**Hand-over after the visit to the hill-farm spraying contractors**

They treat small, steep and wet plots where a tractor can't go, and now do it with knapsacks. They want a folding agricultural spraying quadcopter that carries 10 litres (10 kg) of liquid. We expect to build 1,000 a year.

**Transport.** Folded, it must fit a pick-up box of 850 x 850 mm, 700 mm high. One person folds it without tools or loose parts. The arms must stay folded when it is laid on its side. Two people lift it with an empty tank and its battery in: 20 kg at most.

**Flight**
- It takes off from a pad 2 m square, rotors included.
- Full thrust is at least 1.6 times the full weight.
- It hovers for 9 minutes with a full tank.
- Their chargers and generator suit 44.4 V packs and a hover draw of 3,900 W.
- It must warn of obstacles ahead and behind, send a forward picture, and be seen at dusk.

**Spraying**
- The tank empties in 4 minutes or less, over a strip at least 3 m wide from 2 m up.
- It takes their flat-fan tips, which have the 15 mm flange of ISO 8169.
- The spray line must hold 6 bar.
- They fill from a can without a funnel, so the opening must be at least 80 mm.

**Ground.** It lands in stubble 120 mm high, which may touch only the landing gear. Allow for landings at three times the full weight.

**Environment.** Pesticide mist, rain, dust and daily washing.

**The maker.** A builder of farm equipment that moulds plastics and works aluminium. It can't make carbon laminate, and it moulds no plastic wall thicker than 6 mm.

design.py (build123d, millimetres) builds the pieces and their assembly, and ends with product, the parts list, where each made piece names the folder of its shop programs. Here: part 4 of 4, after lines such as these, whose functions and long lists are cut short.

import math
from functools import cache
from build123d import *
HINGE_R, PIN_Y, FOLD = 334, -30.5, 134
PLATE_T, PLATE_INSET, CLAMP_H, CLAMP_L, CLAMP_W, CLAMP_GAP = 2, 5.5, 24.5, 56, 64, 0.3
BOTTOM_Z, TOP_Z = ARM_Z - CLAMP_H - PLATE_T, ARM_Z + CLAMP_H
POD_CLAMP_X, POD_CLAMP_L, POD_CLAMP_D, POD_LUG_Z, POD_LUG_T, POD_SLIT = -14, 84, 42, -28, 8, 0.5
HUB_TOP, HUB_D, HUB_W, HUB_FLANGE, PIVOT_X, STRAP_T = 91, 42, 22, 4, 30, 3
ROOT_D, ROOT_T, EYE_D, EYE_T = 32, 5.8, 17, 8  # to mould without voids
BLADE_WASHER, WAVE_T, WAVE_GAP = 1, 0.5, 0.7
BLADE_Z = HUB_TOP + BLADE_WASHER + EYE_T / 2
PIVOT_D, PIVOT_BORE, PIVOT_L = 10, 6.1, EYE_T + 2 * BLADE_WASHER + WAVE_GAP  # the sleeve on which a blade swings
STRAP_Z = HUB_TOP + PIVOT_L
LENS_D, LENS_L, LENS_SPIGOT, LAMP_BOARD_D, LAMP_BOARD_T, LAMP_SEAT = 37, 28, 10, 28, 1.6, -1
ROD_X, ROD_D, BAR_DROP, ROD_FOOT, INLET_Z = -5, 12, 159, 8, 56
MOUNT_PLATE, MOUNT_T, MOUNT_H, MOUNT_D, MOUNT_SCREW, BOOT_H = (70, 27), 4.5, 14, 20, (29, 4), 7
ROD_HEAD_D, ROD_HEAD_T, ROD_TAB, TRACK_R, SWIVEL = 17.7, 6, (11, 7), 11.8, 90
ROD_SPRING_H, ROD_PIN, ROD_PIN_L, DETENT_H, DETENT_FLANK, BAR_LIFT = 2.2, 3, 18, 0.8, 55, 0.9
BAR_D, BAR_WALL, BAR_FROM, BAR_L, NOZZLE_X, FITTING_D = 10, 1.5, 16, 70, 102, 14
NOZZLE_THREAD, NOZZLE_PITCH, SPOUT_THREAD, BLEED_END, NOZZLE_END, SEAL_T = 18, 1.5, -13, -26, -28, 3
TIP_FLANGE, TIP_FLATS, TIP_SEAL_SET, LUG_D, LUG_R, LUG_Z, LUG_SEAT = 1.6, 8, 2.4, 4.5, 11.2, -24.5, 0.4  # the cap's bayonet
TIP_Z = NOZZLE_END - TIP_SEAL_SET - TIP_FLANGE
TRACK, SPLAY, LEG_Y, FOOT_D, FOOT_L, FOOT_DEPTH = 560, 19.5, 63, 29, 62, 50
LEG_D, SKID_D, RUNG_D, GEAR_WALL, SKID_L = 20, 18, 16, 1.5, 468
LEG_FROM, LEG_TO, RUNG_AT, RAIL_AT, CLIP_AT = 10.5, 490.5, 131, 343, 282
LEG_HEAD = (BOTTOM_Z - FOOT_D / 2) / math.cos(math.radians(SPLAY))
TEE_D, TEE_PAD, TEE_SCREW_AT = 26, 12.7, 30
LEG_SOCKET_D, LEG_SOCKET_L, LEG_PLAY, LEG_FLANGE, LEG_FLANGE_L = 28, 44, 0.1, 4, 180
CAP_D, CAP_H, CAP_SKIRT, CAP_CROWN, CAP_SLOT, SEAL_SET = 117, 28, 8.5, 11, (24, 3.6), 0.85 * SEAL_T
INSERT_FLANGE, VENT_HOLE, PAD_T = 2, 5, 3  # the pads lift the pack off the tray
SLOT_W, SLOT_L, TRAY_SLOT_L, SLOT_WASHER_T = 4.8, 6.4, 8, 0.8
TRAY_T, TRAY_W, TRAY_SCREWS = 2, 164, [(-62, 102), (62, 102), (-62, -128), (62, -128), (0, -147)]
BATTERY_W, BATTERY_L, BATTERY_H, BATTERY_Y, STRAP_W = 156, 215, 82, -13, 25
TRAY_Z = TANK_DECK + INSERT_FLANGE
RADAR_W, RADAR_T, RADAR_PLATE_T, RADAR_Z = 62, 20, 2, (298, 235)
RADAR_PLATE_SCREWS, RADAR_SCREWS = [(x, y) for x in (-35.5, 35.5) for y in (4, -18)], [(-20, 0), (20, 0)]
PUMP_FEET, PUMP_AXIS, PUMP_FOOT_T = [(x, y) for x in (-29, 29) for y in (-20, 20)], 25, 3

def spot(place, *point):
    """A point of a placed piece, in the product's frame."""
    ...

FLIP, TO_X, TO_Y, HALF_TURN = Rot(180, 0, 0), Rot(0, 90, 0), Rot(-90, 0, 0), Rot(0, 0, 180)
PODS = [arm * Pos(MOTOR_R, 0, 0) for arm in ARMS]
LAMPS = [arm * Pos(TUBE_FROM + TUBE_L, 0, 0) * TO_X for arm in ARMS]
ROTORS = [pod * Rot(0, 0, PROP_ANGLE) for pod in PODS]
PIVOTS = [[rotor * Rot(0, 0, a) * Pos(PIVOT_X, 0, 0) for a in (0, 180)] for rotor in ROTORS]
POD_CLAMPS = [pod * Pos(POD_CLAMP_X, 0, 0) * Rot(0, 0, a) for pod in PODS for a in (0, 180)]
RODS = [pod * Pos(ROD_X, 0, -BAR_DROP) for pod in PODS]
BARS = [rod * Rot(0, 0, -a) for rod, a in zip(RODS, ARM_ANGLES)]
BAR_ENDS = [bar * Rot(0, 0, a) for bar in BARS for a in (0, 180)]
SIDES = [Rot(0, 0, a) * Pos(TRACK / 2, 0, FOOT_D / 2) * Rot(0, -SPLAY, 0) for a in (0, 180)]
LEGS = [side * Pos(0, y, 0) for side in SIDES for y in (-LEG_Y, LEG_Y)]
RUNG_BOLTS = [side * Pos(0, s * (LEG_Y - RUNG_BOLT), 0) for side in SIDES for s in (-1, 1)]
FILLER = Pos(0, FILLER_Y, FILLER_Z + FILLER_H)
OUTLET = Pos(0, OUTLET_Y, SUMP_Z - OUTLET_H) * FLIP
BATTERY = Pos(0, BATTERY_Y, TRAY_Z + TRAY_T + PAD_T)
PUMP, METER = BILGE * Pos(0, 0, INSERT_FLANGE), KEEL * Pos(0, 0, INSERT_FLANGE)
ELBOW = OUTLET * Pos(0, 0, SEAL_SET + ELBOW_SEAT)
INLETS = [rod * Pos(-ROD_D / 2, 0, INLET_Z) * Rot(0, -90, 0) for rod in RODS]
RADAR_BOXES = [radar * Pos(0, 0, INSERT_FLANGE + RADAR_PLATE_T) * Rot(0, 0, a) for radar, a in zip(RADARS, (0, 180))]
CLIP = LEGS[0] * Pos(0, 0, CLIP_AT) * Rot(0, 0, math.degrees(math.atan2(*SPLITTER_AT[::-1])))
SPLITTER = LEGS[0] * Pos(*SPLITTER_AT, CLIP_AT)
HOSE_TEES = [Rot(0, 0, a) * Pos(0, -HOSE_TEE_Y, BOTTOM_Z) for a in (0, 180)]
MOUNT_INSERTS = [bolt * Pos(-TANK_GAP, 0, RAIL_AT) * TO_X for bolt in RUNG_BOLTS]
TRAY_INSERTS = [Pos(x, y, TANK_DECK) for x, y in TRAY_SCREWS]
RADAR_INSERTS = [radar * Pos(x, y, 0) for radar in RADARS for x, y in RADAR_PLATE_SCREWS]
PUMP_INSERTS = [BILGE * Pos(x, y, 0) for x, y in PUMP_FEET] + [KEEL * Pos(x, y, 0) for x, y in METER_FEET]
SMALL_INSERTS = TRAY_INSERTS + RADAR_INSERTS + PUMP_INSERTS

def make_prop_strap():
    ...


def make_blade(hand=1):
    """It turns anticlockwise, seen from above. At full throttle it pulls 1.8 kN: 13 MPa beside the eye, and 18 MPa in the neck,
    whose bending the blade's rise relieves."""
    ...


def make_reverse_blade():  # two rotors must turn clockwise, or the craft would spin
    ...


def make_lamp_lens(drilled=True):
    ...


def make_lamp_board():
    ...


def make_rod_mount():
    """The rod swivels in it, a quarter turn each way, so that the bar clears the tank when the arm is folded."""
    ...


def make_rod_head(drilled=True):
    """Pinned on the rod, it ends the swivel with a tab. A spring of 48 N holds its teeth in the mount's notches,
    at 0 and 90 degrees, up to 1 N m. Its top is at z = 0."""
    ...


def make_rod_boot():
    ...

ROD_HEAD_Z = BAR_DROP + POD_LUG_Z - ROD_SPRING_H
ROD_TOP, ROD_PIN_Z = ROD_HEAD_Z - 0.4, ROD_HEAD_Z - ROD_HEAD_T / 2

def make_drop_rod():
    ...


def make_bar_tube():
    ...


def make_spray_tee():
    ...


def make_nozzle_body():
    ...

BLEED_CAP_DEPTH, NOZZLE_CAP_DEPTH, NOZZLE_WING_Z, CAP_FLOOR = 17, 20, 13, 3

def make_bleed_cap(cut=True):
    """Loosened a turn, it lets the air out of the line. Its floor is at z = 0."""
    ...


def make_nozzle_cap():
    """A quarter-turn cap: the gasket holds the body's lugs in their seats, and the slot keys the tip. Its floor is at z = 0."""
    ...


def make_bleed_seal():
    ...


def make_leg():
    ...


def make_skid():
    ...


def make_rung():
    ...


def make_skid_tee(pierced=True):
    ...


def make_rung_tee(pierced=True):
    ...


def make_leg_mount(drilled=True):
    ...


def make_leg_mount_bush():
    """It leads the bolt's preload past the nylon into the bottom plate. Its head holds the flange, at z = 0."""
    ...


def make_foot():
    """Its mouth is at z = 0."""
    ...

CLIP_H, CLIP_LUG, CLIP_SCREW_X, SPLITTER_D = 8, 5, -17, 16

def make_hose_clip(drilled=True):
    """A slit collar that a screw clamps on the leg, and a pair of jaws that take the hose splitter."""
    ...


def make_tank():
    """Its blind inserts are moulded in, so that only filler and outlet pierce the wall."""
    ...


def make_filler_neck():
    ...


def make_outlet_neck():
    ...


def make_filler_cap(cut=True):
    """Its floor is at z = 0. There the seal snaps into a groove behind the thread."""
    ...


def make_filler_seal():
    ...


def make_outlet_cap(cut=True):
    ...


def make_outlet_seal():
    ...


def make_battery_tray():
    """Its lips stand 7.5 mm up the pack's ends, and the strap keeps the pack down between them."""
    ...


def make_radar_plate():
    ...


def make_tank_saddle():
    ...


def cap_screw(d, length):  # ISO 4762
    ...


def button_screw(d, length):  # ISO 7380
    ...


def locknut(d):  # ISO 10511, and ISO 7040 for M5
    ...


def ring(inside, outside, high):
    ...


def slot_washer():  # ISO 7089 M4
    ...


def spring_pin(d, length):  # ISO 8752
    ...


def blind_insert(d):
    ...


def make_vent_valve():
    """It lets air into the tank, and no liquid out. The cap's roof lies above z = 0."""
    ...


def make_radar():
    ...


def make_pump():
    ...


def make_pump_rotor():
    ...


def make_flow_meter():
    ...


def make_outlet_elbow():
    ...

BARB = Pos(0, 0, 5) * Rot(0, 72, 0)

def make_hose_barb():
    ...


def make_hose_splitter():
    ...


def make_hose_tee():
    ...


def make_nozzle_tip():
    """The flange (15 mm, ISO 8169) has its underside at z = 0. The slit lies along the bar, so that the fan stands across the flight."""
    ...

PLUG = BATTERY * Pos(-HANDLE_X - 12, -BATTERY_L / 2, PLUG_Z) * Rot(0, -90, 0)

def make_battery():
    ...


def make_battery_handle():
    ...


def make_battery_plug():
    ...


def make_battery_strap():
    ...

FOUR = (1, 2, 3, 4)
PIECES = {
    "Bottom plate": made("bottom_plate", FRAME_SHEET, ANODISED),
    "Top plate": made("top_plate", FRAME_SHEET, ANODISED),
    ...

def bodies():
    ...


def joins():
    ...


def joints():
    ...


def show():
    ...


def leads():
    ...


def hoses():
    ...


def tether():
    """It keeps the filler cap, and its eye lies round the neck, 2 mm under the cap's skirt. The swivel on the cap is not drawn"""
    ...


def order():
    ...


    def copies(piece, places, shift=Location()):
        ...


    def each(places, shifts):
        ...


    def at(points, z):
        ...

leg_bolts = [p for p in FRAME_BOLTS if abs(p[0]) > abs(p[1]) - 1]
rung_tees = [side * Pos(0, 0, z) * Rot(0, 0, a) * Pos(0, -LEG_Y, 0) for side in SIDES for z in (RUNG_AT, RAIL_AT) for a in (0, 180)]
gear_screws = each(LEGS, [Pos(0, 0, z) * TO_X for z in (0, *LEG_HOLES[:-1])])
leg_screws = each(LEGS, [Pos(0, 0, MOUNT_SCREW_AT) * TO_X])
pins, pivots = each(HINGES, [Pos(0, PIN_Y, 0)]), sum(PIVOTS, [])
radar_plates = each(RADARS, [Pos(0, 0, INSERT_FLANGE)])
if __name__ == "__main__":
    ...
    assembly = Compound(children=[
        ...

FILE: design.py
        *copies(ring(PIVOT_D + 0.2, 20, BLADE_WASHER), each(pivots, [Pos(0, 0, HUB_TOP), Pos(0, 0, BLADE_Z + EYE_T / 2)])),  # Blade washer
        *copies(make_blade(), PIVOTS[1] + PIVOTS[3], Pos(0, 0, BLADE_Z)),  # Blade
        *copies(make_reverse_blade(), PIVOTS[0] + PIVOTS[2], Pos(0, 0, BLADE_Z)),  # Reverse blade
        *copies(ring(10.5, 20, WAVE_T), pivots, Pos(0, 0, STRAP_Z - WAVE_GAP)),  # Blade spring
        *copies(make_prop_strap(), ROTORS, Pos(0, 0, STRAP_Z)),  # Propeller strap
        *copies(button_screw(6, 22), pivots, Pos(0, 0, STRAP_Z + STRAP_T)),  # Blade bolt
        *copies(make_lamp_lens(), LAMPS),  # Lamp lens
        *copies(make_lamp_board(), LAMPS, Pos(0, 0, LAMP_SEAT - LAMP_BOARD_T)),  # Lamp board
        *copies(make_rod_mount(), PODS, Pos(POD_CLAMP_X, 0, POD_LUG_Z)),  # Rod mount
        *copies(button_screw(3, 10), POD_CLAMPS, Pos(*MOUNT_SCREW, POD_LUG_Z - MOUNT_T) * FLIP),  # Rod mount screw
        *copies(make_rod_boot(), PODS, Pos(ROD_X, 0, POD_LUG_Z - MOUNT_H + BOOT_H - 3) * FLIP),  # Rod boot
        *copies(make_drop_rod(), RODS),  # Drop rod
        *copies(make_rod_head(), RODS, Pos(0, 0, ROD_HEAD_Z)),  # Rod head
        *copies(spring_pin(ROD_PIN, ROD_PIN_L), RODS, Pos(0.5 - ROD_TAB[0], 0, ROD_PIN_Z) * TO_X),  # Rod pin
        *copies(ring(13, 17.5, ROD_SPRING_H), RODS, Pos(0, 0, ROD_HEAD_Z)),  # Rod spring
        *copies(make_hose_barb(), INLETS),  # Hose barb
        *copies(make_spray_tee(), BARS),  # Spray tee
        *copies(make_bleed_seal(), BARS, Pos(0, 0, BLEED_END - SEAL_SET)),  # Bleed seal
        *copies(make_bleed_cap(), BARS, Pos(0, 0, BLEED_END - SEAL_SET)),  # Bleed cap
        *copies(make_bar_tube(), BAR_ENDS, Pos(BAR_FROM, 0, 0)),  # Bar tube
        *copies(make_nozzle_body(), BAR_ENDS, Pos(NOZZLE_X, 0, 0)),  # Nozzle body
        *copies(make_nozzle_tip(), BAR_ENDS, Pos(NOZZLE_X, 0, TIP_Z)),  # Nozzle tip
        *copies(ring(10, 17, SEAL_T), BAR_ENDS, Pos(NOZZLE_X, 0, TIP_Z + TIP_FLANGE)),  # Nozzle gasket
        *copies(make_nozzle_cap(), BAR_ENDS, Pos(NOZZLE_X, 0, TIP_Z)),  # Nozzle cap
        *copies(make_leg_mount(), SIDES, Pos(0, 0, LEG_HEAD)),  # Leg mount
        *copies(make_leg_mount_bush(), at(leg_bolts, BOTTOM_Z - LEG_FLANGE)),  # Leg mount bush
        *copies(make_leg(), LEGS),  # Leg
        *copies(make_skid(), SIDES),  # Skid
        *copies(make_skid_tee(), LEGS),  # Skid tee
        *copies(make_foot(), each(SIDES, [Rot(), HALF_TURN]), Pos(0, SKID_L / 2 - FOOT_DEPTH, 0) * TO_Y),  # Foot
        *copies(make_rung(), each(SIDES, [Pos(0, 0, RUNG_AT), Pos(0, 0, RAIL_AT)])),  # Rung
        *copies(make_rung_tee(), rung_tees),  # Rung tee
        *copies(button_screw(3, 30), gear_screws, Pos(0, 0, TEE_PAD)),  # Gear screw
        *copies(locknut(3), gear_screws, FLIP * Pos(0, 0, TEE_PAD)),  # Gear nut
        *copies(button_screw(3, 35), leg_screws, Pos(0, 0, LEG_SOCKET_D / 2)),  # Leg screw
        *copies(locknut(3), leg_screws, FLIP * Pos(0, 0, LEG_SOCKET_D / 2)),  # Leg nut
        *copies(button_screw(5, 25), RUNG_BOLTS, Pos(RUNG_D / 2, 0, RUNG_AT) * TO_X),  # Rung bolt
        *copies(locknut(5), RUNG_BOLTS, Pos(-RUNG_D / 2, 0, RUNG_AT) * TO_X * FLIP),  # Rung nut
        *copies(button_screw(5, 40), RUNG_BOLTS, Pos(RUNG_D / 2, 0, RAIL_AT) * TO_X),  # Tank bolt
        *copies(make_tank_saddle(), MOUNT_INSERTS, Pos(0, 0, INSERT_FLANGE)),  # Tank saddle
        Pos() * make_tank(),  # Tank-1
        FILLER * make_filler_neck(),  # Filler neck-1
        OUTLET * make_outlet_neck(),  # Outlet neck-1
        *copies(blind_insert(5), MOUNT_INSERTS),  # Mount insert
        *copies(blind_insert(4), SMALL_INSERTS),  # Tank insert
        FILLER * make_filler_seal(),  # Filler seal-1
        FILLER * Pos(0, 0, SEAL_SET) * make_filler_cap(),  # Filler cap-1
        FILLER * Pos(0, 0, SEAL_SET + CAP_CROWN - CAP_FLOOR) * make_vent_valve(),  # Vent valve-1
        OUTLET * make_outlet_seal(),  # Outlet seal-1
        OUTLET * Pos(0, 0, SEAL_SET) * make_outlet_cap(),  # Outlet cap-1
        ELBOW * make_outlet_elbow(),  # Outlet elbow-1
        Pos(0, 0, TRAY_Z) * make_battery_tray(),  # Battery tray-1
        *copies(slot_washer(), TRAY_INSERTS, Pos(0, 0, INSERT_FLANGE + TRAY_T)),  # Tray washer
        *copies(button_screw(4, 10), TRAY_INSERTS, Pos(0, 0, INSERT_FLANGE + TRAY_T + SLOT_WASHER_T)),  # Tray screw
        *copies(Box(10, 200, PAD_T), [BATTERY * Pos(s * (BATTERY_W / 2 - 7), 0, -PAD_T / 2) for s in (-1, 1)]),  # Battery pad
        BATTERY * make_battery(),  # Battery-1
        BATTERY * make_battery_handle(),  # Battery handle-1
        PLUG * make_battery_plug(),  # Battery plug-1
        Pos(0, 0, TRAY_Z + TRAY_T) * make_battery_strap(),  # Battery strap-1
        *copies(make_radar_plate(), radar_plates),  # Radar plate
        *copies(make_radar(), RADAR_BOXES),  # Radar
        *copies(button_screw(3, 6), each(radar_plates, at(RADAR_SCREWS, 0)), FLIP),  # Radar screw
        *copies(button_screw(4, 10), RADAR_INSERTS, Pos(0, 0, INSERT_FLANGE + RADAR_PLATE_T)),  # Radar plate screw
        PUMP * make_pump(),  # Pump-1
        PUMP * make_pump_rotor(),  # Pump rotor-1
        METER * make_flow_meter(),  # Flow meter-1
        *copies(slot_washer(), PUMP_INSERTS, Pos(0, 0, INSERT_FLANGE + PUMP_FOOT_T)),  # Pump washer
        *copies(cap_screw(4, 12), PUMP_INSERTS, Pos(0, 0, INSERT_FLANGE + PUMP_FOOT_T + SLOT_WASHER_T)),  # Pump screw
        CLIP * make_hose_clip(),  # Hose clip-1
        CLIP * Pos(CLIP_SCREW_X, CLIP_LUG, 0) * TO_Y * button_screw(3, 16),  # Clip screw-1
        CLIP * Pos(CLIP_SCREW_X, -CLIP_LUG, 0) * TO_Y * FLIP * locknut(3),  # Clip nut-1
        SPLITTER * make_hose_splitter(),  # Hose splitter-1
        *copies(make_hose_tee(), HOSE_TEES),  # Hose tee
        *copies(cap_screw(3, 25), HOSE_TEES, Pos(0, 0, -17) * FLIP),  # Hose tee screw
        *copies(locknut(3), HOSE_TEES, Pos(0, 0, PLATE_T)),  # Hose tee nut
    ])

    product = {
        "name": "Folding four-rotor spray drone, 10 L",
        "yearly": 1000,
        "pieces": PIECES,
        "bodies": bodies(),
        "joins": joins(),
        "joints": joints(),
        "springs": [{"copy": f"Rod spring-{i}", "from": [f"bar {i}", list(spot(rod, 0, 0, ROD_HEAD_Z))],
                     "to": [f"arm {i}", list(spot(rod, 0, 0, ROD_HEAD_Z + ROD_SPRING_H))]} for i, rod in zip(FOUR, RODS)],
        "stops": [{"joint": f"fold {i}", "at": a, "between": [f"Hinge sleeve-{i}", f"Hinge socket-{i}"]} for i in FOUR for a in (0, FOLD)],
        # A rotor hovers the loaded craft at 2,900 rpm with 69 N and 2.8 N m; on 44.4 V it reaches 3,860 rpm and 122 N, 1.8 times its share.
        # The pump gives the eight tips 3.2 L/min at 3 bar, which is 16 W of its 60; if they clog, its bypass holds the line at 4 bar.
        "drives": [{"joint": f"rotor {i}", "by": [f"Stator-{i}", f"Magnet ring-{i}"], "rated": 3.4, "peak": 6.5, "speed": 26400, "brake": False} for i in FOUR]
        + [{"joint": "pump", "by": ["Pump-1", "Pump rotor-1"], "rated": 0.2, "peak": 0.4, "speed": 18000, "brake": False}],
        "tools": [{"on": "Tank-1", "at": [0, 20, 285], "payload_kg": 10}],
        "balances": True,  # it flies
        "carries": [{"on": ["Tank-1"], "newtons": 100}],
        # Main rail: the 12S pack, 44.4 V, 87 A in a loaded hover and 240 A for seconds, through the anti-spark plug and two 8 AWG leads to the power board.
        #   The pack's protection board cuts a short circuit. Each motor: a 60 A fuse and an XT60 on the board, two 12 AWG silicone leads in the arm, an 80 A speed controller
        #   set to draw 60 A at most, and three phase leads; one signal lead from the flight controller.
        #   Each arm lamp: 13 mA from its speed controller's fused output. Pump: 2 A through a 5 A fuse and an XT30, and a signal lead.
        # 12 V, 3 A and 5 V, 3 A rails: the power module, on a 5 A fuse and an XT30. They supply the flight controller and, through it, receiver,
        #   satellite antenna, tail lamp, flow meter and bus hub; the hub feeds the radars and head lamps, and the receiver the camera.
        # There are no brakes, encoders or stop button: the radio disarms the motors, its key bars a restart, and the plug isolates the pack.
        "cables": leads() + hoses() + tether(),
        "order": order(),
        "show": show(),
        "spec": {
            "grams": 16000,
            "volts": 44.4, "watts": 3900, "run_hours": 0.15,
            "loads": [{"on": f"Pod-{i}", "newtons": 140, "way": [0, 0, 1]} for i in FOUR] + [{"in": "Spray tee-1", "bar": 6}],
            "flows": [{"of": "water", "bar": 0, "in": list(spot(FILLER, 0, 0, -10)), "out": list(spot(ELBOW, 0, 19, 16)), "bore": 8}]
            + [{"of": "water", "bar": 3, "in": list(spot(INLETS[0] * BARB, 0, 0, 12)), "out": list(spot(end, NOZZLE_X, 0, NOZZLE_END)), "bore": 2}
               for end in BAR_ENDS[:2]],
        },
    }
